**Wafer handling robot for 200 mm process tools**

**Who and why**
- Builders and refurbishers of process tools need a robot that lifts, turns and reaches to carry single wafers in air between cassettes and stations.
- They bolt it into their own decks and service it there.

**Must fit**
- Deck hole 252 mm; three M8 screws on a 263 mm circle; no more than 520 mm below the deck
- Existing controller: 48 V, 320 W, one 56-contact plug, connected below the deck
- House vacuum, 0.8 bar below atmosphere
- SEMI M1 wafers, 200 mm; cassette slots at 6.35 mm pitch
- Farthest wafer centre 620 mm from the robot's axis; station planes 170 to 440 mm above the deck

**Performance**
- Payload 0.91 kg, sinking no more than 2 mm at the wafer's centre; most moves carry just a wafer
- Lift 450 mm/s; turn and reach axes 360 deg/s
- Turning range at least 450 deg
- Turns with a wafer inside a 400 mm circle
- Returns to a taught point within 0.1 mm
- Finds which cassette slots are full

**Environment and safety**
- Cleanroom, ISO 14644-1 class 3, round the clock
- Only the wafer's back may be touched; its charge must drain slowly
- On power loss the arm stays up and the wafer stays held

**Service**
- Wearing items are changed with the robot in its deck
- Usage can be read at the robot
- Mass no more than 20 kg

**Business**
- 200 a year
- Factory cost no more than 9,000 dollars
- We have our own machining and assembly shop, with regular suppliers of castings, forgings, sheet metal, extrusions, mouldings, grinding, coating, electronics and motion parts.

The designer's answer:

**Reaching 620 mm, turning inside 400**

These two demands settle the arm. With two equal links and a hand that holds the wafer's centre 227 mm from the wrist, each link must be (620 − 227) / 2 = 196.5 mm. Its elbow always stands that far from the axis, so with half a link's width it sweeps a radius of 225 mm. Even with the blade lengthened until the hand itself fills the circle, the elbow still sweeps 203 mm.

I take three links in the ratio 1:2:1, of 101.6, 203.2 and 101.6 mm. The wrist then reaches 406.4 mm and the wafer's centre 633 mm. The first elbow stays 102 mm from the axis. If the wrist is drawn 148 mm past the axis, arm, hand and wafer turn within a radius of about 180 mm.

Belts of 72:36, 50:50 and 25:50 teeth inside the links make the elbows turn −2 and +2 times the shoulder, and the wrist −1 times. One motor thus moves the hand along a straight line, through the axis and out the other side.

**The hand**

An edge gripper would touch more than the wafer's back, so I use vacuum. Between two wafers there is 6.35 − 0.725 = 5.6 mm. The blade is 2.5 mm thick there and its pad stands 0.5 mm proud, which leaves 2.6 mm. Behind the wafer's edge the blade is 4 mm thick.

Under 8.9 N this 38 mm wide blade bends 8.9/(3 × 193,000) × [(199³ − 112³)/203 + 112³/49.5] = 0.9 mm in stainless steel. The duct brings that to about 1 mm. Aluminium, at 69 GPa, would bend 2.6 mm and fail alone. Three set screws on hardened rollers level the blade.

The 34 mm pad is dissipative PPSU, so charge drains slowly through it, the bare steel under it and 1 Mohm to earth. Its three slots have 278 mm². If 0.06 N/mm² of vacuum remains at the pad, they hold with 17 N.

**Driving two shafts on a moving column**

Turn and reach need coaxial shafts, the inner for T and the outer for R. When both axes run at 360 deg/s in the same sense, the outer shaft turns at their sum, 120 rpm. A 30:1 strain wave reducer would then ask 3,600 rpm of a flat 100 W motor that gives 3,300, and it is a costly purchase. Two belt stages, 16:64 and 22:100, give 18.2:1 and ask 2,180 rpm.

The motor's 0.29 N m becomes 5.3 N m before losses. I rate the axis at 3 N m and cap its peak at 5, because on the 34.4 mm pitch radius of the shoulder pulley that is 145 N. The belt may pull 180 N, so 35 N remains for its slack side.

The motors could ride on the carriage, but their 4 mm power leads would then cross the stroke. At ten diameters those want a loop 80 mm across, in a body already full. I leave the motors on the base and carry the torque up two ball splines. Each passes 5 / 4.55 = 1.1 N m and is rated for 3.9. The splines are dear; in return only a hose and one sensor lead cross the stroke, in a chain of 25 mm radius.

For the lift, a belt on even a 16-tooth pulley climbs 48 mm a turn. The moving parts and payload weigh about 8.3 kg by my estimate, which would ask 0.62 N m of a 0.32 N m motor. A ball screw of 10 mm lead asks 0.13 N m, gives 170 N after losses and reaches 450 mm/s at 2,700 rpm. The motor's 0.5 N m brake holds the load nearly four times over. Two size 12 rails with four blocks guide the carriage.

The outer shaft runs in thin bearings 328 mm apart in a turned tube, so what they give under load tilts the arm little. Each elbow and the wrist has a preloaded pair of angular contact bearings. At the first elbow they stand 35.5 mm apart, and the payload alone loads each with 8.9 × 532 / 35.5 = 133 N. That spacing makes link 1 the deepest, at 51 mm.

Turn covers 500 deg, so a plain stop pin can't serve. A loose acetal ring lets the pin run on after the ring meets its stop, to 255 deg each way.

**Keeping lines and dirt inside**

Hose and flat cable go up the inner shaft's 8 mm bore and twist there by 255 deg over about 415 mm, 0.6 deg/mm. At the shoulder, both elbows and the wrist, the vacuum crosses in a pipe turning in an O-ring, and the cable lies as a clock spring. No hose is bent round a pivot.

A bellows outside the column would have 13 mm to fold into when the lift is down. I leave a 2 mm gap instead and draw air down with a fan. The sinking column displaces 0.019 m² × 0.45 m/s = 31 m³/h; the fan's free flow is 55. The vents under the deck feed the fan too, so the share that comes through the gap must be measured.

**Making 200 a year**

Each link is different, so a casting tool would serve only 200 pieces a year. I mill the links from 6061 plate as open trays, with corner radii that a cutter can follow and lids screwed from below. Base, flange and platform are milled too, with bearing seats bored in one set-up. In steel the base's 10 mm disc alone would weigh 3.8 kg instead of 1.3 before pocketing, so the frame is aluminium.

The column earns a die: two identical 333 mm halves of one 6063 extrusion, joined at narrow seams. The shells, and the collar above them, are 1.5 mm 5052, laser-cut and rolled. Posts are turned from 303 stainless, and the inner shaft from 304 tube with ground journals. The outer shaft is 7075 tube. Special pulleys are turned, then their grooves drilled and milled; the pulleys on the motors, spline shafts and ball screw are bought, as are belts, bearings, rails and motors.

**Putting it together and opening it again**

Base, uprights, screw and lift motor come first. The carriage is built on the bench with its column, shafts and belts, then lowered in. The T and R motors, connectors and flange follow, then the links from the shoulder outward. Covers, collar and shells go on last.

Each arm belt has a roller on an eccentric, set from below with the cover on. A cover slides 23 mm inward and lifts off with the arm whole. To change a belt, the joint beyond it is unscrewed from below and lifted out; the elbow must then be phased again, which is the price of closed belts.

**Check against the brief**

- **Deck:** met. The body is 248.9 mm across and 472 mm deep, with three M8 holes on 263 mm. Plug and vacuum coupling sit in a recess, so the body passes through the hole.
- **Stations:** met, at 633 mm reach and with wafer planes from 150 to 455 mm above the deck. That leaves 20 mm below the lowest station and 15 mm above the highest.
- **Turning:** met, with 500 deg, inside a circle of about 360 mm.
- **Cassette pitch:** met, with 2.6 mm free before sag, of which a 53 g wafer takes about 0.06 mm in the blade.
- **Payload sag:** to be tested. The blade takes about 1 of the 2 mm; joints, shafts and rails add theirs.
- **Speeds:** the drives reach all three. With friction of 0.3, a wafer at full stretch needs 0.053 × (0.633 + 0.406) × 6.28² = 2.2 N on both axes, of the 5 N that holds it. The full payload needs 23 N and has 7.7, so it must be drawn in before turning at 360 deg/s. Reaching at that speed asks up to 0.91 × 0.406 × 6.28² = 15 N near full stretch, so there it must go slower too: missed for the full payload at full stretch. With this load the controller, which isn't set for it yet, must therefore limit both axes to 120 deg/s, and let it turn at 360 only while the arm is drawn in and its reach at rest: the wrist passes there at up to 2.37 m/s, and reaching while it turns would ask 2 × 0.91 × 6.28 × 2.37 = 27 N sideways. With both axes at 120 deg/s it needs 0.91 × (0.633 + 0.406) × 2.09² = 4.1 N at full stretch. To hold it at 360 deg/s on both would take ((23 + 15) / 0.3 − 8.9) / 0.06 = 1,960 mm² of slots, over twice the whole pad. This stays open: pad and blade must grow, or the buyers agree to slower moves with the full payload, which I have yet to ask.
- **Return within 0.1 mm:** to be tested, and my main worry. The grooves leave 0.025 mm of play on each side of a tooth; if tension doesn't seat the teeth, the first elbow's hub alone gives 2 × 0.025 / 17.2 × 203 = 0.6 mm at the wrist. The controller must therefore be programmed to approach each taught point from the same side, so that the play is taken up alike every time; the test must show whether that is enough. If not, the pulleys need closer grooves.
- **Power:** met at rated loads: with the outer shaft at the sum of both speeds, 170 × 0.45 + 3 × 6.28 + 3 × 12.57 = 133 W at the axes, and 17 W for the 24 V side, before losses. Gearing at 85% makes it 174 W, which leaves 146 W for losses in motors and amplifiers. Peaks on all axes at full speed would ask 336 W before losses, more than the controller's 320, so the controller has to keep them apart; whether it can must be asked.
- **Power loss:** the brake bites in about 15 ms, when even free fall from rest is 1.1 mm: met at rest. Coming down at 450 mm/s, the lift first goes 0.45 × 15 + 1.1 = 7.9 mm; its braking distance after that has to be worked out and tested. The normally open valve keeps vacuum on the wafer. Met while the house vacuum holds; if that fails with the power, a check valve and reservoir must be added.
- **Class 3, round-the-clock life and draining of charge:** to be tested.
- **Back contact:** met; only the pad touches the wafer.
- **Full slots:** to be tested. A sensor looks out of the wrist's rear, which the arm can push toward a cassette, to about 83 mm from the farthest wafer's edge.
- **Service:** met for the arm belts and the links' own hoses, which are changed above the deck. Met too, under a deck up to 40 mm thick, for the hose and cable that climb through the chain and the inner shaft. They need the shells off, and the deck's hole would hold full-height shells in, so that the robot had to be lifted out. The shells therefore end 472.4 − 429.7 = 42.7 mm below the deck's top and come off sideways, while a collar in two halves stays in the hole. Missed for the body's belts: how these endless belts pass their shafts' ends with the robot hanging has to be worked out, and the model has no way for it yet. Nor does it show how ball screw, splines, rails, body bearings and fan come out there, which needs the same work.
- **Usage:** not shown yet. The flange has the display, but the logger that drives it has still to be designed into the junction board.
- **Mass:** 15.5 kg is my estimate, and a sum by groups gives 17.1. Both are under 20; to be weighed.
- **Cost:** not costed; a priced parts list must be set against the 9,000 dollars. Belt reduction, bought pulleys, milling without tools and one extrusion die serve it; the ball splines work against it.

design.py (build123d, millimetres) builds the pieces and their assembly, and ends with product, the parts list, where each made piece names the folder of its shop programs. Part 1 of 5:

FILE: design.py
"""Three-axis atmospheric wafer robot: lift Z, turn T and reach R, with a three-link belt arm and a vacuum blade."""
import functools
import math

from build123d import *


# ---- Pose and travel
TURN, FOLD = 70.8, 36.2  # the radial line from +x; link 1 from the radial line
LIFT_DOWN, LIFT_UP = 254, 50.8
OVERTRAVEL = 2  # from each end of the rated stroke to its buffers
TURN_RANGE, REACH_RANGE = 500, 180
TURN_OVER, REACH_OVER = 5, 3  # from each end of these ranges to its stop

# ---- Body
BODY_R, BODY_H, SHELL_T = 124.45, 472.4, 1.5
SHELL_IN = BODY_R - SHELL_T
SEAM_GAP = 0.05  # degrees each side of a shell seam
VENT_D, VENT_FIRST, VENT_STEP, VENT_COLUMNS = 5, 25.2, 7.2, 19
VENT_ZS = [423 - 12.7 * k for k in range(4)]
SEAM_ZS, SEAM_ANGLE = (32, 231, 423, 437), 2.9  # the last is the collar's
COLLAR_Z = 430  # under a deck up to 40 thick the shells come off sideways, and the collar stays in its hole
BAR_R = SHELL_IN - 0.04  # leaves room for the ball mill's cusps and the shells' anodising
BASE_T, BASE_H, BASE_FLOOR = 10, 20, 3
RIM_R, RIM_IN, RIM_GAP = SHELL_IN - 0.1, 120, 20  # the rim centres the shells
RELIEF_W, RELIEF_X, RELIEF_DEPTH = 44, 104, 1.5  # finger reliefs under the base
FLANGE_D, FLANGE_T, FLANGE_EDGE, FLANGE_RECESS, FLANGE_SKIN = 287, 16.6, 1, 3, 3.5
FLANGE_TOP, CEILING = BODY_H + FLANGE_T, BODY_H + FLANGE_RECESS
DECK_PCD, DECK_ANGLES = 263, (60, 180, 300)  # clearance and counterbore for ISO 4762 M8
DISPLAY_Y, BEZEL, BEZEL_WINDOW, BEZEL_SCREW_X = -90, (86, 47, 2), (72, 32), 40
DISPLAY = (74, 34, 7)
FOAM, FOAM_Y, FOAM_SQUEEZE = (60, 4, 1), 14.5, 0.3  # two strips press the display against its bezel
DISPLAY_SEAT = FLANGE_TOP - BEZEL[2] - DISPLAY[2] - FOAM[2] + FOAM_SQUEEZE

# ---- Connector recess
BOX_X, BOX_Z, BOX_SIDE, BOX_WALL, BOX_CORNER, BOX_EDGE = (-68, 74), (92.5, 154), 6, 3, 4.3, 1
RECESS_X, RECESS_Z = (BOX_X[0] + BOX_SIDE, BOX_X[1] - BOX_SIDE), (BOX_Z[0] + BOX_WALL, BOX_Z[1] - BOX_WALL)
PANEL_Y, PANEL_T = -88, 4
BOX_FOOT_Y, BOX_FOOT_Z, BOX_POSTS, BOX_SCREW_SINK = -93, 80, [(-46, -100), (46, -100)], 6.5
BOSS_Y, BOSS_X, BOSS_Z = -95, -30, 127
COUPLING_XZ, COUPLING_D = (-42, 112), 14
SOCKET_XZ, SOCKET_FACE, SOCKET_FLANGE, SOCKET_BACK = (16.5, 124), (49, 29, 7.5), (70, 35, 2.5), (47, 27, 16)
SOCKET_PIN_X, SOCKET_SCREW_Z = 30.5, 9.5

# ---- Frame and lift
RAIL_X, RAIL_Y, RAIL_Z, RAIL_L, RAIL_PITCH = 62, 71, 31, 425, 25  # size 12 miniature profile rail
RAIL_W, RAIL_H, BLOCK, BLOCK_H, BLOCK_HOLES = 12, 8, (27, 10, 34.7), 13, (20, 15)
RAIL_HOLE_ZS = [RAIL_PITCH * (k + 0.5) for k in range(RAIL_L // RAIL_PITCH)]
FRAME_L = CEILING - BASE_T
UPRIGHT_W, UPRIGHT_D, UPRIGHT_LIP, UPRIGHT_WEB, UPRIGHT_SIDE, UPRIGHT_END = 34, 18, 1.5, 5, 2.5, 10
UPRIGHT_SCREWS, UPRIGHT_DOWELS = [(-8.5, 10.5), (8.5, 10.5)], [(-11, 1.8), (11, 1.8)]
BAR_W, BAR_X, BAR_WEB_X, BAR_POCKET, BAR_END = 24, 111.5, 118.5, 19, 8
BAR_SCREWS, FRAME_SINK = [(115, -5.5), (115, 5.5)], 4.5
UPRIGHT_CLEAT, UPRIGHT_TIE_DROPS, BAR_CLEAT, BAR_TIE_DROP = (28, 11, 22), (7, 17), (BAR_WEB_X - BAR_X, 18, 12), 7.5
BUFFER_D, BUFFER_H = 10, 8
PLATFORM_T = 10
DECK = CEILING - BUFFER_H - OVERTRAVEL - LIFT_UP  # the platform's top
UNDER = DECK - PLATFORM_T
BRACKET_W, BRACKET_T, BRACKET_SCREW_X = 30, 14, 10
BRACKET_Y = RAIL_Y - BLOCK_H - BRACKET_T / 2
BRACKET_L = UNDER - LIFT_DOWN - OVERTRAVEL - BASE_H - BUFFER_H
BLOCK_DROPS = (22, 100)
SCREW_XY, SCREW_D, SCREW_LEAD, NUT_PCD = (26.5, 85), 12, 10, 32
SWITCH, SWITCH_HOLES, SWITCH_EYE = (13, 14.5, 3.5), 8, 4.5
# Each lift switch trips as the platform's lower edge passes its eye: bottom and top half way into the overtravel, home between them.
LIFT_SWITCH_ZS = [UNDER - SWITCH_EYE + z for z in (-LIFT_DOWN - OVERTRAVEL / 2, 25 - LIFT_DOWN, LIFT_UP + OVERTRAVEL / 2)]
BAR_CLIP, BAR_CLIP_ZS, BAR_LEAD_X, BAR_LEAD_Y = (3.6, 18.6, 10), (122, 220, 290, 350, 410), 116.7, 7.7

# ---- Belts, 3GT, 9 wide: they may pull 180 N
PITCH, LAND, BACK, BELT_W = 3, 0.381, 0.9, 9
TOOTH_H, TOOTH_R, FLANK_R, FLANK_OFFSET = 1.14, 0.85, 1.52, 0.61  # the standard 3GT tooth: its height, its crown, and its flanks, whose centres lie on the land
GROOVE_PLAY, GROOVE_LIP_R, TOOTH_STOCK = 0.025, 0.25, 1  # a pulley's groove is that tooth with this play and round lips; its blank stands at least so far over the teeth
FACE, CHEEK, CHEEK_RISE = 9.8, 1, 1.7  # a made pulley's toothed width, and its one flange
MOTOR_TEETH, PRIMARY_TEETH, SPLINE_TEETH, SHAFT_TEETH, LIFT_TEETH = 16, 64, 22, 100, 24
PRIMARY_BELT, SECONDARY_BELT, LIFT_BELT = 246, 363, 165
STOCK_Z, STOCK_FACE, STOCK_CHEEK, STOCK_HUB = 25, 10.3, 1.2, 7.5
STOCK_SCREW_Z = STOCK_FACE + 2 * STOCK_CHEEK + STOCK_HUB / 2
PRIMARY_Z = STOCK_Z + STOCK_CHEEK + STOCK_FACE / 2

# ---- Idlers and stops
IDLER, ROLLER_D, ROLLER_CHEEK, ROLLER_RISE = "6801", 26, 0.8, 1.2
THIN_WASHER, SUPPORT_WASHER = (12, 18, 1.2), (15, 21, 1.5)  # DIN 988 S
IDLER_RISE = THIN_WASHER[2] + ROLLER_CHEEK  # from an idler's floor to its belt's pulley teeth
ECCENTRIC_THROW, ECCENTRIC_HEAD, ECCENTRIC_L = 3, (15, 1.2), 11  # takes up 1.7 of belt or more each way
IDLER_WEB, IDLER_NUT_H, IDLER_SOCKET_D = 3.3, 3.2, 11
STOP_R, STOP_PIN, STOP_SLEEVE, STOP_TRACK_W = 24.5, (6, 14), (10, 6), 11
REACH_PIN_ANGLE, TURN_PIN_ANGLE = 30, -90
RING_R, RING_T, LUG_R, NOSE_R, LUG_ANGLE = 34, 8, 46, 37, 8  # lug and nose each reach so many degrees to either side
RING_PLAY = TURN_RANGE / 2 + TURN_OVER - (180 - 2 * LUG_ANGLE)

# ---- Motors and their shafts
SPLINE_X, SPLINE_D, SPLINE_TOP = 79, 10, 482
PRIMARY_C, PRIMARY_SWING, LIFT_C = 58.6, 14.5, 46.5
MOTOR_W, MOTOR_PILOT, MOTOR_PCD, MOTOR_FLANGE, MOTOR_SHAFT = 40, 30, 46, 5, 25
LIFT_MOTOR_L, BRAKE_L, ENCODER_L = 65, 32, 22
SERVO_D, SERVO_L, SERVO_CAP, SERVO_PILOT, SERVO_PCD = 62, 32, 8, 22, 30
MOUNT, MOUNT_GAP, MOUNT_LEG_X, MOUNT_TRAVEL = (44, 46), 30, 8, 6
MOUNT_SCREWS = [(x, y) for x in (-15, 2) for y in (-19, 19)]
MOUNT_WASHER, MOUNT_HEAD_W, MOUNT_SINK = (4.3, 9, 0.8), 9.5, 5  # ISO 7089 washers bridge the motors' slots
MOTOR_Z, MOTOR_TOP, SERVO_Z, SERVO_TOP = 53, 7, 48, 4  # each kind of motor's face, and the plate under it
BOSS_D, RETAINER_PCD, RETAINER_T, DRIVE_BEARING_Z, TOP_FLOAT = 36, 28, 2, 8, 1
SPLINE_PILOT, SPLINE_PCD, SPLINE_NUT_D, SPLINE_NUT_PCD, SPLINE_NUT_DROP, SPLINE_DISC = 36, 44, 35, 28, 10, 5
OUTRIGGER_DROPS, OUTRIGGER_T, OUTRIGGER_POSTS, IDLER_X = (30, 50), 6, [(100, -26), (100, 26)], 62
R_DROP, T_DROP = (drop - IDLER_RISE - FACE for drop in OUTRIGGER_DROPS)  # from the platform's underside to the top of each pulley's teeth
FLAG, FLAG_R = (4, 16), 41
FLAG_OUT = FLAG[1] - FACE - CHEEK
HOME_X, HOME_Z, HOME_W, HOME_T, HOME_POST_L, HOME_SCREW_X = -20, 86, 22, 3, 30, 6
HOME_SWITCH_ZS = [UNDER - LIFT_DOWN - HOME_Z + z for z in (FLAG_OUT / 2 - R_DROP, -T_DROP - FACE - CHEEK - FLAG_OUT / 2)]  # level with the flags when the lift is down

# ---- Services on the base
FAN_XY, FAN_W, FAN_T, FAN_HOLES = (0, 31.5), 60, 25, 50
VALVE_XY, SENSOR_XY, UNIT_HOLES = (-27, -15.5), (27, -15.5), 24
BOARD_XY, BOARD, BOARD_HOLES, BOARD_LIFT = (0, -76), (66, 64, 1.6), (58, 56), 8
EARTH_XY, EARTH_WASHER = (-27, -37), (4.3, 8, 0.5)
GUARD_WIRE, GUARD_RINGS = 1.6, (8, 14.5, 21, 27.5)
CLIP_XY, CLIP_POST_L, CLIP_REACH, CLIP_T = (0, -11), 35, 8.3, 1.6
HOSE_D, LEAD_D, LOOM_Y, FLAT_CABLE, STATIC_BEND = 3, 2.5, 1.7, (2.5, 0.15), 3.1  # lines that don't flex are bent to so many diameters
CLIP_SEAT = -(HOSE_D + CLIP_T) / 2  # a loom clip's underside, from the loom's middle

# ---- Cable chain, which hangs beside the left upright
CHAIN_X, CHAIN_Y, CHAIN_R, CHAIN_LINKS, CHAIN_PITCH = -87, 70, 25, 16, 15  # its fixed leg; it bends the hose to 8 diameters and the lead to 10
CHAIN, CHAIN_WAY, END_LINK_L, END_TONGUE_L, END_SCREW_ZS = (12, 10), 7, 10, 18, (5, 14)
SHEET_T, BEND_R = 2, 2
LOOM_ARM_Z = UNDER - OUTRIGGER_DROPS[1] - OUTRIGGER_T - SHEET_T
LINES_Z = LOOM_ARM_Z + CLIP_SEAT
CHAIN_END_ZS = (230, LINES_Z - STATIC_BEND * HOSE_D - END_LINK_L)  # the fixed and the moving end
CHAIN_LOOP_Z = (sum(CHAIN_END_ZS) + math.pi * CHAIN_R - CHAIN_LINKS * CHAIN_PITCH) / 2  # the loop's centre; it goes half as far as the lift
GUIDE_ZS, GUIDE_SCREW_Y, GUIDE_SCREW_ZS = (60, CHAIN_END_ZS[0] + END_TONGUE_L + 2), 14, (85, 215)
LINE_CLIP, LINE_CLIP_ZS, TRENCH_XY = (4.6, 7.8, 6), (70, 130, 190, 222), (-39, 32)  # the lines cross the base in one of its pockets
ARM_CLIP_XY, ADAPTER, ADAPTER_XY, INSERT_L = (-48, 8), (12, 6, 4), (-31, 11.5), 8

# ---- Column
COLUMN_L, COLUMN_W, COLUMN_CORNER, BULGE_R, BULGE_BLEND = 218, 77, 10, 57, 25
COLUMN_TOP, CAP_T, COLUMN_WALL, COLUMN_GAP = 756, 8, 2, 2
COLUMN_H = COLUMN_TOP - CAP_T - DECK
EDGE_PORTS = [(-94, -36.3), (0, -54.8), (94, -36.3)]
BLEND_PORTS = [(-46, -35), (-37, -37.3), (37, -37.3), (46, -35)]
FOOT_PORTS = [EDGE_PORTS[0], BLEND_PORTS[0], BLEND_PORTS[3], EDGE_PORTS[2]]
PORT_D, STRAP_Z, STRAP_Y, STRAP, SEAM_LAND = 5.5, 660, 5, (20, 12, 3), 4.5

# ---- Coaxial shafts
HOUSING_D, HOUSING_BORE, HOUSING_FLANGE, HOUSING_PCD, HOUSING_SPIGOT = 46, 40, (60, 10), 53, 3
HOUSING_TOP = COLUMN_TOP - 6
HOUSING_WAIST = (20, HOUSING_TOP - DECK - 15, HOUSING_D / 2 - 1)  # from, to, radius
R_SHAFT_D, R_SHAFT_BORE, R_HEAD_D, R_HEAD_PCD, R_STEM_D, R_FLAT = 30, 22, 44, 34, 33.5, 14.2
JOURNAL, STEM_D, WAY_D, HEX_AF, NUT_D, NUT_T, TIP = 15, 17.6, 8, 12, 12, 3, 0.2
SHAFT_AF = HEX_AF - 0.08  # a journal centres each pulley and a nut clamps it, so the hexagon beside them has room
T_SHAFT_D, R_SPACER, CIRCLIP_GROOVE = 17, (33, 31), (14.3, 1.1)  # DIN 471
R_WAVE, T_WAVE = (35, 41.6, 0.5, 2), (20, 23.6, 0.3, 1.5)  # bore, outside, sheet, working height
R_END, T_END = UNDER - R_DROP - FACE - CHEEK, UNDER - T_DROP - FACE - CHEEK - TIP
R_NUT_T, R_HUB_H, T_HUB_D, T_HUB_H = 5, 10, 28, 8.7
LOCK_NUT, R_LOCK_NUT, NOTCH_OUT = (NUT_D, 17, NUT_T, 3), (R_SHAFT_D, 38, R_NUT_T, 4), 0.3  # thread, outside, thickness, notch

# ---- Arm: each link's centres, widths at both ends, underside and top
LINK_L, LINK_W = (101.6, 203.2, 101.6), ((85, 70), (56.5, 56.5), (56.5, 56.5))
LINK_Z, LINK_TOP = (758.5, 811, 844, 873.5), (809.5, 843, 872)
BENDS = (-2 * FOLD, 2 * FOLD, -FOLD)

# ---- Inside the arm
LINK_WALL, LINK_CORNER, COVER_T, COVER_LIP, COVER_BOSS = (3, 2.5, 2.5), (5.2, 3.2, 3.2), 2, 1.5, 6
COVER_SLIDE, COVER_PLAY = 23, 0.1  # slid so far toward its inner pivot, a cover is clear of the next link and lifts off
PILLAR_D, PILLARS = 9, ([(76, -29.3), (84, 28.7)], [(45, -21.3), (70, 9), (158, -21.3), (166, -4.5)], [(27, 21.3), (60, 21.3)])
ARM_TEETH, ARM_BELT, ARM_IDLER_X = ((72, 36), (50, 50), (25, 50)), (378, 567, 330), (61, 101.6, 41)
SENSES = (1, -1, 1)  # each link's idler lies on this side
R_PILOT, LINK_1_FLOOR, SHOULDER_GRIP, SHOULDER_WAY_D, JOINT_FLOOR, THIN_FLOOR = 2.5, 5, 9, 22.5, 7, 2.5
R_TOP = LINK_Z[0] + R_PILOT
JOINT_HS, FOOT_D, FOOT_T, FOOT_PCD, FOOT_SINK, FOOT_GRIP = (41.5, 24.5, 24.5), 38, 3, 29, 2, 4.5
PHASE_SLOT_W, PHASE_HEAD_W, ELBOW_WASHER = 3.4, 7.4, (3.2, 7, 0.5)  # ISO 7089 washers bridge the elbows' slots
PHASE_PLAY = 7.5  # an elbow's post turns so far each way in its slots: over half a tooth of the smallest fixed pulley
HUB_D, HUB_GAP, HUB_PCD, HUB_Z, HUB_TAP, LIP_D, PILOT_D, PILOT = 50.5, 0.5, 35, 4, 10, 21.5, 28, 3
HUB_PIN, HUB_PIN_XY = (3, 8), (-HUB_PCD / 2, 0)
PADS = [LINK_Z[k + 1] - JOINT_HS[k] - LINK_Z[k] for k in range(3)]  # each post's seat above its link's underside
LEVELS = [pad + HUB_Z - IDLER_RISE for pad in PADS]  # each tray's floor
TEETH_TOPS = [pad + HUB_Z + FACE for pad in PADS]
TIP_ZS = [top - 1.2 for top in TEETH_TOPS]  # the shaft or post that enters each link ends here, sunk in its fixed pulley
NUT_ZS, NUT_ROOM_D = [z - TIP - NUT_T for z in TIP_ZS], 17.8  # seats of the fixed pulleys' nuts
HEX_L, RELIEF_L, THREAD_L, POST_MOUTH = 6, 1.7, 3.7, 3.5  # a post's ends
TAKE_UP = 1  # from a post's shoulder to the step in its pulley: twice what a pair of rings may be under width (ISO 492)
T_TOP = LINK_Z[0] + TIP_ZS[0]
CHANNEL_W, CHANNEL_DEPTH, CHANNEL_L, CHANNEL_ANGLE = 9, 3.5, 34, 11.5
LOOM_RISE, FLAT_Y, LINK_CLIP_BACK, CLIP_PILLAR_D = 3.7, 3, 54, 7  # the hose runs so far over the teeth, and the flat cable beside it; the long link has a clip

# ---- Swivels at shoulder, elbows and wrist, from the tip of the shaft or post at z = 0
SPOOL_SEAT, SPOOL_PRESS, SPOOL_STEM, SPOOL_BARB = (8.2, 4.5), 0.04, (7.8, 8), (2.7, 2.2, 5, 1)  # the barb's ridge, neck, length and bore
SWIVEL_D, SWIVEL_WALL, DRUM_D, DRUM_WALL = 31.6, 1.2, 16, 1
FLANGE_ZS, DRUM_ZS, SPOOL_WAY_D, SPOOL_WAY_YS = (1.3, 2), (1.2, 4.5), 4, (4.8, 7.5)
SEAL, SEAL_ROOM, BUSH = (2.5, 1), 1.4, (2.5, 4, 5)  # the O-ring is squeezed 25% between the pipe and the bush's seat
PIPE_D, PIPE_WALL, PIPE_BEND, PIPE_ZS, PIPE_L = 2.5, 0.4, 5, (-6.8, 6.6), 24
LID_Z, LID_T, PIPE_SLOT_W, OUTLET_ANGLE = 4.7, 1.5, 3.2, 160  # the cap; its pipe points along +x
RUNNING_GAP = 0.5  # under a cap's roof, skirt and pipe, which sink with the hub when its lower ring is under width
TAIL_R, TAIL_W, TAIL_ANGLE, PIPE_ANGLES = 41, 6, -20, (-8, 20, -11, 100)
JOINER, JOINER_Y = (10, 6, 1.6), 5.4
WINDS, LEAST_TURNS = (1, -1, 1, -1), 2.6  # each flat cable is wound the way that the longer part of its joint's range draws tighter

# ---- Hand
WRIST_CORNERS = [(-26.5, -27, 6), (28, -27, 6), (28, 27, 8), (1, 67, 14.5), (-25.5, 27, 14), (-31.5, 0, 60)]  # x, y, radius
WRIST_H, WRIST_FLOOR, WRIST_LID_T, WRIST_EDGE = 15, 4, 3, 2
WRIST_SCREWS = [(-22, -22.5), (23, -22.5), (23.5, 24.5), (-21, 24.5)]
WINDOW, WINDOW_Z = (18, 7), 8
BLADE_W, BLADE_ROOT_T, BLADE_T, BLADE_TAPER, BLADE_STEP, WAFER_X = 38, 4, 2.5, (33, 46), 115, 227
SUCTION_PAD_D, SUCTION_PAD_T, SUCTION_PAD_H, SUCTION_SLOTS, SUCTION_SLOT = 34, 1, 3, (-8, 0, 8), (20, 4)
PORT_XY, STRIP_W, STRIP_T, DUCT_W, DUCT_DEPTH = (19.5, 15), 7, 0.5, 3, 1.3
DUCT = [PORT_XY, (45, 0), (WAFER_X + SUCTION_SLOTS[-1], 0)]
MAPPER, MAPPER_X, MAPPER_HOLES, MAPPER_GRIP = (7, 24, 8), -22, 18, 6.7
LEVEL_R, LEVEL_ANGLES, LEVEL_PAD = 20, (0, 112.5, 247.5), (6, 6)
TAG_XY, SHELF_Y = (9, 30), 37
WAFER_D, WAFER_T = 200, 0.725  # SEMI M1

# ---- Standard parts
THREAD_PITCH = {2: 0.4, 2.5: 0.45, 3: 0.5, 4: 0.7, 6: 1}
CAP_HEAD = {2: 3.8, 2.5: 4.5, 3: 5.5, 4: 7, 6: 10}
KEY = {2: 1.5, 2.5: 2, 3: 2.5, 4: 3, 6: 5}
BEARINGS = {"688": (8, 16, 5), "698": (8, 19, 6), "6801": (12, 21, 5), "6802": (15, 24, 5), "71802": (15, 24, 5), "6806": (30, 42, 7)}

UP, DOWN, LEFT, RIGHT, FRONT, REAR = (0, 0, 1), (0, 0, -1), (-1, 0, 0), (1, 0, 0), (0, -1, 0), (0, 1, 0)
LOW, HIGH = (Align.CENTER, Align.CENTER, Align.MIN), (Align.CENTER, Align.CENTER, Align.MAX)
CUT = Mode.SUBTRACT
LEAD_IN, DOWEL_PRESS = 0.4, 0.02


# ---------------------------------------------------------------- Places
def polar(r, angle, x=0, y=0):
    return x + r * math.cos(math.radians(angle)), y + r * math.sin(math.radians(angle))


def ring_of(pcd, count, first=45, x=0, y=0):
    return [polar(pcd / 2, first + 360 * k / count, x, y) for k in range(count)]


def grid(dx, dy, x=0, y=0):
    return [(x + i * dx / 2, y + j * dy / 2) for i in (-1, 1) for j in (-1, 1)]


def both(points):
    """The points, and the same turned half round the axis."""
    return [*points, *[(-x, -y) for x, y in points]]


def at(z, points):
    return [(x, y, z) for x, y in points]


def moved(place, points):
    return [tuple((place * Pos(*p)).position)[:len(p)] for p in points]


def aimed(points, way):
    """Places whose -z points along the way that a screw or drill goes."""
    return [Plane(p, z_dir=-Vector(way)).location for p in points]


def radial(angle, r, z):
    return (*polar(r, angle), z), (*polar(-1, angle), 0)


def pitch_r(teeth):
    return teeth * PITCH / (2 * math.pi)


def tip_r(teeth):
    return round(pitch_r(teeth) - LAND, 2)


def belt_path(wheels):
    """Arcs and runs of a pitch line, anticlockwise round wheels (x, y, teeth); a wheel without teeth is an idler on its back."""
    wheels, normals = [(x, y, pitch_r(teeth) if teeth else -ROLLER_D / 2 - BACK) for x, y, teeth in wheels], []
    for (x0, y0, r0), (x1, y1, r1) in zip(wheels, wheels[1:] + wheels[:1]):
        normals.append(math.atan2(y1 - y0, x1 - x0) - math.acos((r0 - r1) / math.hypot(x1 - x0, y1 - y0)))
    path = []
    for k, (x, y, r) in enumerate(wheels):
        sweep = math.copysign((normals[k] - normals[k - 1]) * math.copysign(1, r) % math.tau, r)
        x1, y1, r1 = wheels[(k + 1) % len(wheels)]
        path.append((x, y, r, normals[k - 1], sweep, math.sqrt((x1 - x) ** 2 + (y1 - y) ** 2 - (r - r1) ** 2)))
    return path


def belt_length(path):
    return sum(r * sweep + run for _, _, r, _, sweep, run in path)


def idler_y(teeth, centres, length, x):
    """Where an idler on the -y run takes up the slack of a stock belt."""
    slant = math.acos((pitch_r(teeth[0]) - pitch_r(teeth[1])) / centres)
    low, high = (x * math.cos(slant) - pitch_r(teeth[0]) - ROLLER_D / 2 - BACK) / math.sin(slant), 0
    for _ in range(30):
        y = (low + high) / 2
        low, high = (y, high) if belt_length(belt_path([(0, 0, teeth[0]), (x, y, 0), (centres, 0, teeth[1])])) < length else (low, y)
    return round(y, 2)


def first_tooth(wheels, angle):
    """How far along its pitch line a belt has a tooth, if its first wheel has a tooth space at this angle."""
    _, _, r, start, _, _ = belt_path(wheels)[0]
    return (math.radians(angle) - start) * r


def in_mesh(wheels, angle, near):
    """The angle of the other pulley's tooth space that lies nearest to a given one."""
    path, k = belt_path(wheels), next(k for k in range(1, len(wheels)) if wheels[k][2])
    space = math.degrees(path[k][3] + (first_tooth(wheels, angle) - belt_length(path[:k])) / path[k][2])
    return near + math.remainder(space - near, 360 / wheels[k][2])


ARM_IDLERS = [(x, -sense * idler_y(teeth, centres, length, x)) for teeth, centres, length, x, sense in zip(ARM_TEETH, LINK_L, ARM_BELT, ARM_IDLER_X, SENSES)]
ARM_WHEELS = [[(LINK_L[k], 0, ARM_TEETH[k][1]), *[(*ARM_IDLERS[k], 0), (0, 0, ARM_TEETH[k][0])][::SENSES[k]]] for k in range(3)]
ECCENTRIC_SCREWS = [(x + ECCENTRIC_THROW, y) for x, y in ARM_IDLERS]
R_TURN = TURN + FOLD
T_TURN = R_TURN + in_mesh(ARM_WHEELS[0], BENDS[0], 5)  # the T shaft stands where both its pulleys mesh
CHANNEL_TURNS = [sense * CHANNEL_ANGLE for sense in SENSES]
PHASES = [BENDS[k] + in_mesh(ARM_WHEELS[k + 1], BENDS[k + 1], CHANNEL_TURNS[k] - BENDS[k]) for k in range(2)] + [0]  # each post's turn on its link

# The R drive lies on +x and the T drive, its mirror image, on -x; both idlers press on the rear runs.
SIDES, DROPS = (1, -1), (R_DROP, T_DROP)
IDLER_Y = -idler_y((SHAFT_TEETH, SPLINE_TEETH), SPLINE_X, SECONDARY_BELT, IDLER_X)
SECONDARY_WHEELS = [(0, 0, SHAFT_TEETH), (SPLINE_X, 0, SPLINE_TEETH), (IDLER_X, IDLER_Y, 0)]
PRIMARY_WHEELS, LIFT_WHEELS = [(PRIMARY_C, 0, PRIMARY_TEETH), (0, 0, MOTOR_TEETH)], [(LIFT_C, 0, LIFT_TEETH), (0, 0, LIFT_TEETH)]
SPLINE_TURN, SCREW_TURN = in_mesh(SECONDARY_WHEELS, R_TURN, 90 - PRIMARY_SWING) - 90 + PRIMARY_SWING, -90
SHAFT_XYS = [(SPLINE_X, 0), (-SPLINE_X, 0), SCREW_XY]
MOTORS = [Pos(*polar(-PRIMARY_C, 90 - side * PRIMARY_SWING, side * SPLINE_X)) * Rot(0, 0, 90 - side * PRIMARY_SWING) for side in SIDES] + [Pos(SCREW_XY[0] - LIFT_C, SCREW_XY[1])]
SHAFTS = [motor * Pos(PRIMARY_C, 0) * Rot(0, 0, side * SPLINE_TURN) for motor, side in zip(MOTORS, SIDES)] + [Pos(*SCREW_XY) * Rot(0, 0, SCREW_TURN)]
ROTORS = [motor * Rot(0, 0, side * in_mesh(PRIMARY_WHEELS, SPLINE_TURN, 0)) for motor, side in zip(MOTORS, SIDES)] + [MOTORS[2] * Rot(0, 0, in_mesh(LIFT_WHEELS, SCREW_TURN, 0))]
UPRIGHTS = [Pos(side * RAIL_X, RAIL_Y, BASE_T) for side in SIDES]
BUFFER_XYS = [(side * RAIL_X, BRACKET_Y) for side in SIDES]
FRAME_SCREWS = [p for place in UPRIGHTS for p in moved(place, UPRIGHT_SCREWS)]
FRAME_DOWELS = [p for place in UPRIGHTS for p in moved(place, UPRIGHT_DOWELS)]
RETAINER_SCREWS = [p for xy in SHAFT_XYS for p in ring_of(RETAINER_PCD, 3, 90, *xy)]
BRACKET_SCREWS = [(x + dx, y) for x, y in BUFFER_XYS for dx in (-BRACKET_SCREW_X, BRACKET_SCREW_X)]
SPLINE_SCREWS = [p for xy in SHAFT_XYS[:2] for p in ring_of(SPLINE_PCD, 4, 0, *xy)]
OUTRIGGER_XYS = [[(side * x, y) for x, y in OUTRIGGER_POSTS] for side in SIDES]
UNIT_SCREWS = [(x, y + dy / 2) for x, y in (VALVE_XY, SENSOR_XY) for dy in (-UNIT_HOLES, UNIT_HOLES)]
SOCKET_SCREWS = grid(2 * SOCKET_PIN_X, 2 * SOCKET_SCREW_Z, *SOCKET_XZ)
GUIDE_XYS = [(side * SOCKET_PIN_X, 0) for side in SIDES]
HOME_POSTS = [(HOME_X + side * HOME_SCREW_X, BOX_FOOT_Y, HOME_Z) for side in SIDES]
SEAM_SCREWS = [(seam + side * SEAM_ANGLE, z) for seam in (0, 180) for side in SIDES for z in SEAM_ZS]
LEVEL_SCREWS = [polar(LEVEL_R, angle) for angle in LEVEL_ANGLES]
GUIDE_SCREWS = [(-UPRIGHT_W / 2, GUIDE_SCREW_Y, z - BASE_T) for z in GUIDE_SCREW_ZS]
CHAIN_ENDS = [Pos(CHAIN_X, CHAIN_Y - 2 * CHAIN_R * k, z) * Rot(0, 0, 180 * k) for k, z in enumerate(CHAIN_END_ZS)]
END_SCREWS = [(0, CHAIN[1] / 2, z) for z in END_SCREW_ZS]

LINKS = [Pos(0, 0, LINK_Z[0]) * Rot(0, 0, R_TURN)]
for k in range(3):
    LINKS.append(LINKS[k] * Pos(LINK_L[k], 0, LINK_Z[k + 1] - LINK_Z[k]) * Rot(0, 0, BENDS[k]))
HAND = LINKS[3]
POSTS = [LINKS[k] * Pos(LINK_L[k], 0, PADS[k]) * Rot(0, 0, PHASES[k]) for k in range(3)]
HUBS = [LINKS[k + 1] * Pos(0, 0, -JOINT_HS[k]) for k in range(3)]
CHANNELS = [Pos(LINK_L[k], 0) * Rot(0, 0, CHANNEL_TURNS[k]) for k in range(3)]
LINK_CLIP = CHANNELS[1] * Pos(-LINK_CLIP_BACK, FLAT_Y / 2, TEETH_TOPS[1] + LOOM_RISE)
TAILS = [polar(TAIL_R, angle + TAIL_ANGLE) for angle in PIPE_ANGLES]


# ---------------------------------------------------------------- Features
_holes, _profile = [], []


def piece(make):
    """Builds a piece once, and keeps its hole table and turned outline with it for the shop."""
    @functools.cache
    @functools.wraps(make)
    def made(*sizes):
        _holes.clear()
        _profile.clear()
        part = make(*sizes)
        made.sheets[sizes] = {"holes": list(_holes), "profile": list(_profile)}
        return part
    made.sheets = {}
    return made


def drilled(points, way, d, depth, kind="drill", mouth=0, through=True):
    """Holes along a way; mouth is the diameter of a 90 degree countersink or lead-in."""
    with Locations(*aimed(points, way)):
        Cylinder(d / 2, depth, align=HIGH, mode=CUT)
        if mouth:
            Cone(d / 2, mouth / 2, (mouth - d) / 2, align=HIGH, mode=CUT)
    _holes.extend(dict(kind=kind, at=p, way=way, d=d, depth=depth, mouth=mouth, through=through) for p in points)


def tapped(points, way, d, depth, through=False):
    """Metric coarse threads; a blind one is drilled two pitches deeper."""
    if not through:
        with Locations(*aimed(points, way)):
            Cylinder((d - THREAD_PITCH[d]) / 2, depth + 2 * THREAD_PITCH[d], align=HIGH, mode=CUT)
    drilled(points, way, d, depth, "tap", through=through)


def counterbored(points, way, d, depth, head_d, head_depth):
    drilled(points, way, d, depth)
    drilled(points, way, head_d, head_depth, "counterbore", through=False)


def reamed(points, way, d, depth, through=False):
    if not through:
        with Locations(*aimed(points, way)):
            Cylinder(d / 2 - 0.1, depth + 1, align=HIGH, mode=CUT)
    drilled(points, way, d, depth, "ream", d + LEAD_IN, through)


def seat(points, way, d, depth, through=False):
    """H7 bores with a lead-in."""
    drilled(points, way, d, depth, "bore", d + 2 * LEAD_IN, through)


def turned(corners):
    """Revolves a half section of (radius, z) or (radius, z, chamfer) corners about z."""
    points = []
    for k, corner in enumerate(corners):
        if len(corner) == 2:
            points.append(corner)
            continue
        for other in (corners[k - 1], corners[(k + 1) % len(corners)]):
            share = corner[2] / math.dist(corner[:2], other[:2])
            points.append((corner[0] + (other[0] - corner[0]) * share, corner[1] + (other[1] - corner[1]) * share))
    with BuildSketch(Plane.XZ) as half:
        Polygon(*points, align=None)
    revolve(half.sketch, Axis.Z)
    _profile.extend(points)


def prism(sketch, z0, z1, mode=Mode.ADD):
    extrude(Pos(0, 0, z0) * sketch, amount=z1 - z0, dir=UP, mode=mode)


def discs(points, d, z0, z1, mode=Mode.ADD):
    with Locations(*at(z0, points)):
        Cylinder(d / 2, z1 - z0, align=LOW, mode=mode)


def block(xs, ys, zs, mode=Mode.ADD):
    with Locations((xs[0], ys[0], zs[0])):
        Box(xs[1] - xs[0], ys[1] - ys[0], zs[1] - zs[0], align=Align.MIN, mode=mode)


def rounded(corners, radius=None):
    """A polygon with round corners: (x, y) with the common radius, or (x, y, radius)."""
    with BuildSketch(mode=Mode.PRIVATE) as outline:
        Polygon(*[c[:2] for c in corners], align=None)
        for c in corners:
            if r := c[2] if len(c) > 2 else radius:
                fillet(outline.vertices().sort_by_distance((*c[:2], 0))[0], r)
    return outline.sketch


def pad(xs, ys, radius):
    return rounded([(xs[0], ys[0]), (xs[1], ys[0]), (xs[1], ys[1]), (xs[0], ys[1])], radius)


def slots(ends, width):
    with BuildSketch(mode=Mode.PRIVATE) as outline:
        for a, b in ends:
            with Locations(((a[0] + b[0]) / 2, (a[1] + b[1]) / 2)):
                SlotCenterToCenter(math.dist(a, b), width, rotation=math.degrees(math.atan2(b[1] - a[1], b[0] - a[0])))
    return outline.sketch


def arc_slots(r, spans, width, x=0):
    """Slots along arcs about (x, 0); a span is an arc's middle angle and its reach to either side."""
    with BuildSketch(mode=Mode.PRIVATE) as outline:
        for middle, reach in spans:
            with BuildLine(mode=Mode.PRIVATE) as arc:
                CenterArc((x, 0), r, middle - reach, 2 * reach)
            SlotArc(arc.edge(), width)
    return outline.sketch


def stop_track(middle, travel):
    """A slot in which a stop's sleeve goes so far each way."""
    return arc_slots(STOP_R, [(middle, travel - math.degrees((STOP_TRACK_W - STOP_SLEEVE[0]) / 2 / STOP_R))], STOP_TRACK_W)


def eccentric_seat(xy, floor):
    """The hole for an eccentric's stud, and the pocket from below for its nut."""
    counterbored(at(0, [xy]), UP, 4.2, floor, IDLER_SOCKET_D, floor - IDLER_WEB)


def hexagon(across_flats, rotation=0):
    with BuildSketch(mode=Mode.PRIVATE) as outline:
        RegularPolygon(across_flats / 2, 6, major_radius=False, rotation=rotation)
    return outline.sketch


BLEND_ANGLE = math.degrees(math.atan2(FLANK_OFFSET, TOOTH_R - TOOTH_H))  # where a tooth's crown runs into its flank


def groove_lip(teeth):
    """The centre of the lip of a pulley's groove on +x, and the angle on the flank at which the two meet."""
    r, reach = tip_r(teeth), FLANK_R + GROOVE_PLAY + GROOVE_LIP_R
    axis = math.hypot(r, FLANK_OFFSET)
    angle = math.degrees(math.atan2(FLANK_OFFSET, -r) - math.acos((axis ** 2 + reach ** 2 - (r - GROOVE_LIP_R) ** 2) / (2 * axis * reach)))
    return polar(reach, angle, r, -FLANK_OFFSET), angle


def grooves(teeth, z0, z1):
    """Cuts a blank down to a 3GT pulley, with the first groove on +x."""
    r, ((x, y), angle), step = tip_r(teeth), groove_lip(teeth), 360 / teeth
    lip = math.degrees(math.atan2(y, x))
    blend, edge = polar(TOOTH_R + GROOVE_PLAY, BLEND_ANGLE, r + TOOTH_R - TOOTH_H), polar(FLANK_R + GROOVE_PLAY, angle, r, -FLANK_OFFSET)
    with BuildLine(mode=Mode.PRIVATE) as pitch:
        RadiusArc(blend, edge, FLANK_R + GROOVE_PLAY)
        RadiusArc(edge, polar(r, lip), -GROOVE_LIP_R)
        mirror(about=Plane.XZ)
        ThreePointArc((blend[0], -blend[1]), (r - TOOTH_H - GROOVE_PLAY, 0), blend)
        CenterArc((0, 0), r, lip, step - 2 * lip)
    outline = Wire([Rot(0, 0, step * k) * arc for k in range(teeth) for arc in pitch.edges()])
    prism(Face(Wire.make_circle(r + 2 * TOOTH_STOCK), [outline]), z0, z1, CUT)


def bent_edge(x, y, leg):
    """The section of a sheet that comes along +x with its inner face at y, and is bent there toward +y: its leg's inner face lies at x."""
    return rounded([(x - BEND_R - 1, y), (x, y, BEND_R), (x, y + leg), (x + SHEET_T, y + leg), (x + SHEET_T, y - SHEET_T, BEND_R + SHEET_T), (x - BEND_R - 1, y - SHEET_T)])


def column_outline(grow=0):
    with BuildSketch(mode=Mode.PRIVATE) as outline:
        RectangleRounded(COLUMN_L + 2 * grow, COLUMN_W + 2 * grow, COLUMN_CORNER + grow)
        Circle(BULGE_R + grow)
        fillet([v for v in outline.vertices() if 1 < abs(v.X) < BULGE_R and abs(v.Y) > 1], BULGE_BLEND - grow)
    return outline.sketch


def link_slant(k):
    """The angle from +x at which a link's side faces."""
    return math.degrees(math.acos((LINK_W[k][0] - LINK_W[k][1]) / 2 / LINK_L[k]))


def link_outline(k, inset=0):
    (r0, r1), slant = (w / 2 - inset for w in LINK_W[k]), link_slant(k)
    with BuildSketch(mode=Mode.PRIVATE) as outline:
        with BuildLine():
            ThreePointArc(polar(r0, slant), (-r0, 0), polar(r0, -slant))
            Line(polar(r0, -slant), polar(r1, -slant, LINK_L[k]))
            ThreePointArc(polar(r1, -slant, LINK_L[k]), (LINK_L[k] + r1, 0), polar(r1, slant, LINK_L[k]))
            Line(polar(r1, slant, LINK_L[k]), polar(r0, slant))
        make_face()
    return outline.sketch


def pillar(k, xy, d, inset, corner):
    """A round pillar in a link; beside the wall, which lies at this inset."""
    (x, y), (cos, sin) = xy, polar(1, link_slant(k))
    gap = LINK_W[k][0] / 2 - inset - x * cos - abs(y) * sin
    foot = (gap + d) * math.tan(math.radians(30))
    with BuildSketch(mode=Mode.PRIVATE) as outline:
        with Locations(Pos(x, y) * Rot(0, 0, math.copysign(link_slant(k), y) - 90)):
            if gap > d:
                Circle(d / 2)
            else:
                add(rounded([(0, -d, d / 2), (foot, gap, corner), (foot + corner, gap), (foot + corner, gap + 1), (-foot - corner, gap + 1), (-foot - corner, gap), (-foot, gap, corner)]))
    return outline.sketch


# ---------------------------------------------------------------- Body
@piece
def make_base_plate():
    with BuildPart() as base:
        discs([(0, 0)], 2 * BODY_R, 0, BASE_T)
        with BuildSketch(Plane.XY.offset(BASE_T)):
            Circle(RIM_R)
            Circle(RIM_IN, mode=CUT)
            Rectangle(2 * BODY_R, 2 * RIM_GAP, mode=CUT)
        extrude(amount=BASE_H - BASE_T)
        discs(SHAFT_XYS, BOSS_D, BASE_T, BASE_H)
        discs(BUFFER_XYS, BUFFER_D + 2, BASE_T, BASE_H)
        for side in SIDES:  # lightening pockets
            for corners in ([(35, 8), (54, 8), (60, 24), (106, 24), (106, 42), (90, 66), (74, 66), (74, 40), (50, 40), (50, 58), (35, 58)], [(36, -36), (54, -22), (54, 4), (36, 4)], [(90, -24), (112, -24), (106, -48), (95, -62)]):
                prism(rounded([(side * x, y) for x, y in corners], 4.5), BASE_FLOOR, BASE_T, CUT)
            prism(pad(sorted((side * RELIEF_X, side * 140)), (-RELIEF_W / 2, RELIEF_W / 2), 7), 0, RELIEF_DEPTH, CUT)
        prism(pad((-19, 19), (-114, -17), 7), BASE_FLOOR, BASE_T, CUT)
        seat(at(BASE_H, SHAFT_XYS), DOWN, BEARINGS["698"][1], BASE_H - DRIVE_BEARING_Z)
        drilled(at(0, SHAFT_XYS), UP, 16, DRIVE_BEARING_Z)
        discs(SHAFT_XYS, 22, 0, DRIVE_BEARING_Z - 1.5, CUT)
        tapped(at(BASE_H, RETAINER_SCREWS), DOWN, 3, 7.5)
        tapped(at(BASE_H, BUFFER_XYS), DOWN, 4, 8)
        counterbored(at(0, FRAME_SCREWS), UP, 4.5, BASE_T, 8, FRAME_SINK)
        counterbored(at(0, both(BAR_SCREWS)), UP, 3.4, BASE_T, 6, FRAME_SINK)
        reamed(at(BASE_T, FRAME_DOWELS), DOWN, 3, 5.5)
        tapped(at(BASE_T, [*UNIT_SCREWS, *grid(*BOARD_HOLES, *BOARD_XY), CLIP_XY]), DOWN, 3, BASE_T, True)
        tapped(at(BASE_T, [*grid(FAN_HOLES, FAN_HOLES, *FAN_XY), EARTH_XY]), DOWN, 4, BASE_T, True)
        counterbored(at(0, BOX_POSTS), UP, 6.6, BASE_T, 11, BOX_SCREW_SINK)
        travel = [moved(motor, [(x - MOUNT_TRAVEL / 2, y), (x + MOUNT_TRAVEL / 2, y)]) for motor in MOTORS for x, y in MOUNT_SCREWS]
        prism(slots(travel, 4.5), 0, BASE_T, CUT)
        prism(slots(travel, MOUNT_HEAD_W), 0, MOUNT_SINK, CUT)
        grille = [((FAN_XY[0] - half, FAN_XY[1] + y), (FAN_XY[0] + half, FAN_XY[1] + y)) for y, half in ((-24, 12), (-16, 21), (-8, 25), (0, 26), (8, 25), (16, 21), (24, 12))]
        prism(slots(grille, 6), 0, BASE_T, CUT)
    return base.part


@piece
def make_flange():
    """Built with its underside on z = 0."""
    with BuildPart() as flange:
        Cylinder(FLANGE_D / 2, FLANGE_T, align=LOW)
        prism(column_outline(COLUMN_GAP), 0, FLANGE_T, CUT)
        fillet(flange.edges().group_by(Axis.Z)[-1], FLANGE_EDGE)
        discs([(0, 0)], 2 * SHELL_IN + 0.3, 0, FLANGE_RECESS, CUT)
        pockets = [[(-42, 63), (11, 63), (11, 120), (-14, 120), (-42, 112)]]
        for side in SIDES:
            pockets += [[(side * x, y) for x, y in corners] for corners in ([(46, -45), (113, -45), (100, -68), (76, -94), (46, -112)], [(71, 45), (113, 45), (100, 68), (83, 88), (83, 66), (71, 66)])]
        for corners in pockets:
            prism(rounded(corners, 5.5), FLANGE_RECESS, FLANGE_T - FLANGE_SKIN, CUT)
        for (length, width, _), radius, floor in ((BEZEL, 4, FLANGE_T - BEZEL[2]), (DISPLAY, 3.2, DISPLAY_SEAT - BODY_H)):
            prism(pad((-length / 2 - 0.15, length / 2 + 0.15), (DISPLAY_Y - width / 2 - 0.15, DISPLAY_Y + width / 2 + 0.15), radius + 0.15), floor, FLANGE_T, CUT)
        prism(pad((-30, 30), (DISPLAY_Y - 12, DISPLAY_Y + 12), 6.5), 0, FLANGE_T - BEZEL[2], CUT)
        tapped(at(FLANGE_T - BEZEL[2], [(side * BEZEL_SCREW_X, DISPLAY_Y) for side in SIDES]), DOWN, 2, 5)
        counterbored(at(FLANGE_T, [polar(DECK_PCD / 2, a) for a in DECK_ANGLES]), DOWN, 9, FLANGE_T, 14, 9)
        tapped(at(FLANGE_RECESS, FRAME_SCREWS), UP, 4, 9.2)
        reamed(at(FLANGE_RECESS, FRAME_DOWELS), UP, 3, 5.5)
        tapped(at(FLANGE_RECESS, both(BAR_SCREWS)), UP, 3, 9)
        seat(at(FLANGE_RECESS, [SCREW_XY]), UP, BEARINGS["688"][1], BEARINGS["688"][2] + TOP_FLOAT)  # the ball screw's upper bearing floats in it
        discs([SCREW_XY], 13.6, FLANGE_RECESS, FLANGE_RECESS + 8, CUT)
    return flange.part


@piece
def make_display_bezel():
    with BuildPart() as bezel:
        with BuildSketch():
            RectangleRounded(*BEZEL[:2], 4)
            RectangleRounded(*BEZEL_WINDOW, 2.2, mode=CUT)
        extrude(amount=BEZEL[2])
        drilled([(side * BEZEL_SCREW_X, 0, BEZEL[2]) for side in SIDES], DOWN, 2.2, BEZEL[2], mouth=3.8)
    return bezel.part


@piece
def make_upright():
    """The rail's seat lies on y = 0."""
    with BuildPart() as upright:
        block((-UPRIGHT_W / 2, UPRIGHT_W / 2), (-UPRIGHT_LIP, UPRIGHT_D), (0, FRAME_L))
        block((-RAIL_W / 2 - 0.02, RAIL_W / 2 + 0.02), (-UPRIGHT_LIP, 0), (0, FRAME_L), CUT)
        half = UPRIGHT_W / 2 - UPRIGHT_SIDE
        extrude(Plane.XZ.offset(-UPRIGHT_D) * pad((-half, half), (UPRIGHT_END, FRAME_L + 5), 4.3), amount=UPRIGHT_D - UPRIGHT_WEB, dir=FRONT, mode=CUT)
        tapped([(0, 0, RAIL_Z - BASE_T + z) for z in RAIL_HOLE_ZS], REAR, 3, UPRIGHT_WEB, True)
        tapped([(0, 0, FRAME_L - drop) for drop in UPRIGHT_TIE_DROPS], REAR, 4, UPRIGHT_WEB, True)
        tapped(at(0, UPRIGHT_SCREWS), UP, 4, UPRIGHT_END, True)
        tapped(GUIDE_SCREWS, RIGHT, 3, UPRIGHT_SIDE, True)
        for z, way in ((0, UP), (FRAME_L, DOWN)):
            reamed(at(z, UPRIGHT_DOWELS), way, 3 - DOWEL_PRESS, 5.5)
    return upright.part


UPRIGHT_TIES = [(0, UPRIGHT_WEB + UPRIGHT_CLEAT[1], -drop) for drop in UPRIGHT_TIE_DROPS]


@piece
def make_upright_cleat():
    """Hangs from the flange at z = 0 into an upright's open end, and is screwed to its web from behind."""
    width, depth, height = UPRIGHT_CLEAT
    with BuildPart() as cleat:
        block((-width / 2, width / 2), (UPRIGHT_WEB, UPRIGHT_WEB + depth), (-height, 0))
        drilled(at(-height, UPRIGHT_SCREWS), UP, 4.5, height)
        drilled(UPRIGHT_TIES, FRONT, 4.5, depth)
    return cleat.part

@piece
def make_seam_bar():
    """A tie between base and flange that both shells are screwed to, built about the body's axis."""
    with BuildPart() as bar:
        Cylinder(BAR_R, FRAME_L, align=LOW)
        block((BAR_X, BODY_R), (-BAR_W / 2, BAR_W / 2), (0, FRAME_L), Mode.INTERSECT)
        extrude(Plane.YZ.offset(BAR_X) * pad((-BAR_POCKET / 2, BAR_POCKET / 2), (BAR_END, FRAME_L + 5), 3.3), amount=BAR_WEB_X - BAR_X, dir=RIGHT, mode=CUT)
        tapped(at(0, BAR_SCREWS), UP, 3, BAR_END, True)
        drilled([(BAR_R, 0, FRAME_L - BAR_TIE_DROP)], LEFT, 3.4, BAR_R - BAR_WEB_X, mouth=7)
        tapped([(BAR_WEB_X, side * SWITCH_HOLES / 2, z - BASE_T) for z in LIFT_SWITCH_ZS for side in SIDES], RIGHT, 2, BAR_R - BAR_WEB_X, True)
        for angle, z in SEAM_SCREWS[:2 * len(SEAM_ZS)]:
            point, way = radial(angle, BAR_R, z - BASE_T)
            tapped([point], way, 2, BAR_R - BAR_WEB_X, True)
    return bar.part


@piece
def make_bar_cleat():
    """Hangs from the flange at z = 0 into a seam bar's open end; the bar is screwed to it from outside."""
    depth, width, height = BAR_CLEAT
    with BuildPart() as cleat:
        block((BAR_X, BAR_WEB_X), (-width / 2, width / 2), (-height, 0))
        drilled(at(-height, BAR_SCREWS), UP, 3.4, height)
        tapped([(BAR_WEB_X, 0, -BAR_TIE_DROP)], LEFT, 3, depth, True)
    return cleat.part


SHELL_H, COLLAR_H = COLLAR_Z - BASE_T - 0.3, BODY_H - COLLAR_Z - 0.3
VENTS = [(VENT_FIRST + VENT_STEP * k, z - BASE_T) for k in range(VENT_COLUMNS) for z in VENT_ZS]
WINDOW_ANGLES = [90 + math.degrees(math.asin((x + math.copysign(0.3, x)) / SHELL_IN)) for x in BOX_X]
WINDOW_ZS = (BOX_Z[0] - 0.4 - BASE_T, BOX_Z[1] + 0.4 - BASE_T)


def shell(window):
    """Half of the body's skin below the deck, on the +y side of its axis."""
    with BuildPart() as skin:
        for (a0, a1), (z0, z1), extra, mode in [((SEAM_GAP, 180 - SEAM_GAP), (0, SHELL_H), 0, Mode.ADD), (WINDOW_ANGLES, WINDOW_ZS, 1, CUT)][:1 + window]:
            with BuildSketch(Plane.XZ.rotated((0, 0, a0))):
                with Locations((SHELL_IN - extra, z0)):
                    Rectangle(SHELL_T + 2 * extra, z1 - z0, align=Align.MIN)
            revolve(axis=Axis.Z, revolution_arc=a1 - a0, mode=mode)
        with Locations(*[aimed([point], way)[0] for point, way in (radial(a, BODY_R + 1, z) for a, z in VENTS)]):
            Cylinder(VENT_D / 2, SHELL_T + 2, align=HIGH, mode=CUT)
        for angle in (SEAM_ANGLE, 180 - SEAM_ANGLE):
            drilled([radial(angle, BODY_R, z - BASE_T)[0] for z in SEAM_ZS[:-1]], radial(angle, 0, 0)[1], 2.2, SHELL_T + 0.1, mouth=3.8)
    return skin.part


@piece
def make_front_shell():
    return shell(True)


@piece
def make_rear_shell():
    return shell(False)


@piece
def make_shell_collar():
    """Half of the body's skin inside the deck's hole, on the +y side of its axis."""
    with BuildPart() as collar:
        with BuildSketch(Plane.XZ.rotated((0, 0, SEAM_GAP))):
            with Locations((SHELL_IN, 0)):
                Rectangle(SHELL_T, COLLAR_H, align=Align.MIN)
        revolve(axis=Axis.Z, revolution_arc=180 - 2 * SEAM_GAP)
        for angle in (SEAM_ANGLE, 180 - SEAM_ANGLE):
            drilled([radial(angle, BODY_R, SEAM_ZS[-1] - COLLAR_Z)[0]], radial(angle, 0, 0)[1], 2.2, SHELL_T + 0.1, mouth=3.8)
    return collar.part


@piece
def make_connector_box():
    """Built about the body's axis, flush with the shell."""
    (x0, x1), (z0, z1) = RECESS_X, RECESS_Z
    with BuildPart() as box:
        discs([(0, 0)], 2 * BODY_R, *BOX_Z)
        discs([(0, 0)], 2 * RIM_R, BOX_FOOT_Z, BOX_Z[0])
        block(BOX_X, (-BODY_R, PANEL_Y + PANEL_T), (BOX_FOOT_Z, BOX_Z[1]), Mode.INTERSECT)
        block(BOX_X, (BOX_FOOT_Y, 0), (BOX_FOOT_Z, BOX_Z[0]), CUT)
        extrude(Plane.XZ.offset(-BOSS_Y) * pad((x0, x1), (z0, z1), BOX_CORNER), amount=BODY_R, dir=FRONT, mode=CUT)
        fillet(box.faces().filter_by(lambda face: face.inner_wires()).sort_by(Axis.Y)[0].inner_wires()[0].edges(), BOX_EDGE)
        panel = rounded([(BOSS_X, z0), (x1, z0), (x1, z1), (x0, z1), (x0, BOSS_Z), (BOSS_X, BOSS_Z, 8)], BOX_CORNER)
        extrude(Plane.XZ.offset(-PANEL_Y) * panel, amount=PANEL_Y - BOSS_Y, dir=FRONT, mode=CUT)
        with BuildSketch(Plane.XZ.offset(-PANEL_Y)):
            with Locations(SOCKET_XZ):
                RectangleRounded(SOCKET_BACK[0] + 0.6, SOCKET_BACK[1] + 0.6, BOX_CORNER)
        extrude(amount=-PANEL_T, mode=CUT)
        drilled([(COUPLING_XZ[0], BOSS_Y, COUPLING_XZ[1])], REAR, COUPLING_D + 0.5, PANEL_Y + PANEL_T - BOSS_Y)
        drilled([(-57, BOSS_Y, 119.5)], REAR, 2.5, PANEL_Y + PANEL_T - BOSS_Y)
        drilled([(-26, PANEL_Y, 123)], REAR, 4, PANEL_T)
        tapped([(x, PANEL_Y, z) for x, z in SOCKET_SCREWS], REAR, 2.5, PANEL_T, True)
        tapped(at(BOX_FOOT_Z, BOX_POSTS), UP, 6, 10.5)
        drilled(at(BOX_FOOT_Z, BOX_POSTS), UP, 3, z0 - BOX_FOOT_Z)  # vents these threads into the recess
        tapped(HOME_POSTS, FRONT, 3, 7.5)
    return box.part


# ---------------------------------------------------------------- Drives in the body
MOTOR_SCREWS, SERVO_SCREWS = ring_of(MOTOR_PCD, 2), ring_of(SERVO_PCD, 4)


def motor_bridge(height, top, pilot):
    """A bridge over a motor's pulley; the belt leaves toward +x."""
    length, width = MOUNT
    prism(pad((-length / 2, length / 2), (-width / 2, width / 2), 3), 0, height)
    block((-length, length), (-MOUNT_GAP / 2, MOUNT_GAP / 2), (0, height - top), CUT)
    block((MOUNT_LEG_X, length), (-width, width), (0, height - top), CUT)
    seat([(0, 0, height)], DOWN, pilot, top, True)
    tapped(at(0, MOUNT_SCREWS), UP, 4, 8)


@piece
def make_motor_mount():
    height = MOTOR_Z - BASE_T
    with BuildPart() as mount:
        motor_bridge(height, MOTOR_TOP, MOTOR_PILOT)
        tapped(at(height, MOTOR_SCREWS[:1]), DOWN, 4, MOTOR_TOP, True)
        tapped(at(height, MOTOR_SCREWS[1:]), DOWN, 4, MOTOR_TOP + 1.5)
    return mount.part


@piece
def make_servo_mount():
    height = SERVO_Z - BASE_T
    with BuildPart() as mount:
        motor_bridge(height, SERVO_TOP, SERVO_PILOT)
        drilled(at(height, SERVO_SCREWS), DOWN, 3.4, SERVO_TOP)
    return mount.part


@piece
def make_bearing_retainer():
    with BuildPart() as retainer:
        with BuildSketch():
            Circle(BOSS_D / 2)
            Circle(8, mode=CUT)
            with Locations(*ring_of(RETAINER_PCD, 3, 90)):
                Circle(1.7, mode=CUT)
        extrude(amount=RETAINER_T)
    return retainer.part


BLOCK_SCREWS = [p for drop in BLOCK_DROPS for p in grid(*BLOCK_HOLES, 0, -drop)]


@piece
def make_carriage_bracket():
    """Hangs from the platform at z = 0 and carries two guide blocks on its rear face."""
    with BuildPart() as bracket:
        block((-BRACKET_W / 2, BRACKET_W / 2), (-BRACKET_T / 2, BRACKET_T / 2), (-BRACKET_L, 0))
        extrude(Plane.XZ.offset(BRACKET_T / 2) * pad((-11, 11), (14 - BLOCK_DROPS[1], -14 - BLOCK_DROPS[0]), 5.5), amount=BRACKET_T - 3, dir=REAR, mode=CUT)
        counterbored([(x, -BRACKET_T / 2, z) for x, z in BLOCK_SCREWS], REAR, 3.4, BRACKET_T, 6, BRACKET_T - 7)
        tapped([(side * BRACKET_SCREW_X, 0, 0) for side in SIDES], DOWN, 4, 8.2)
    return bracket.part
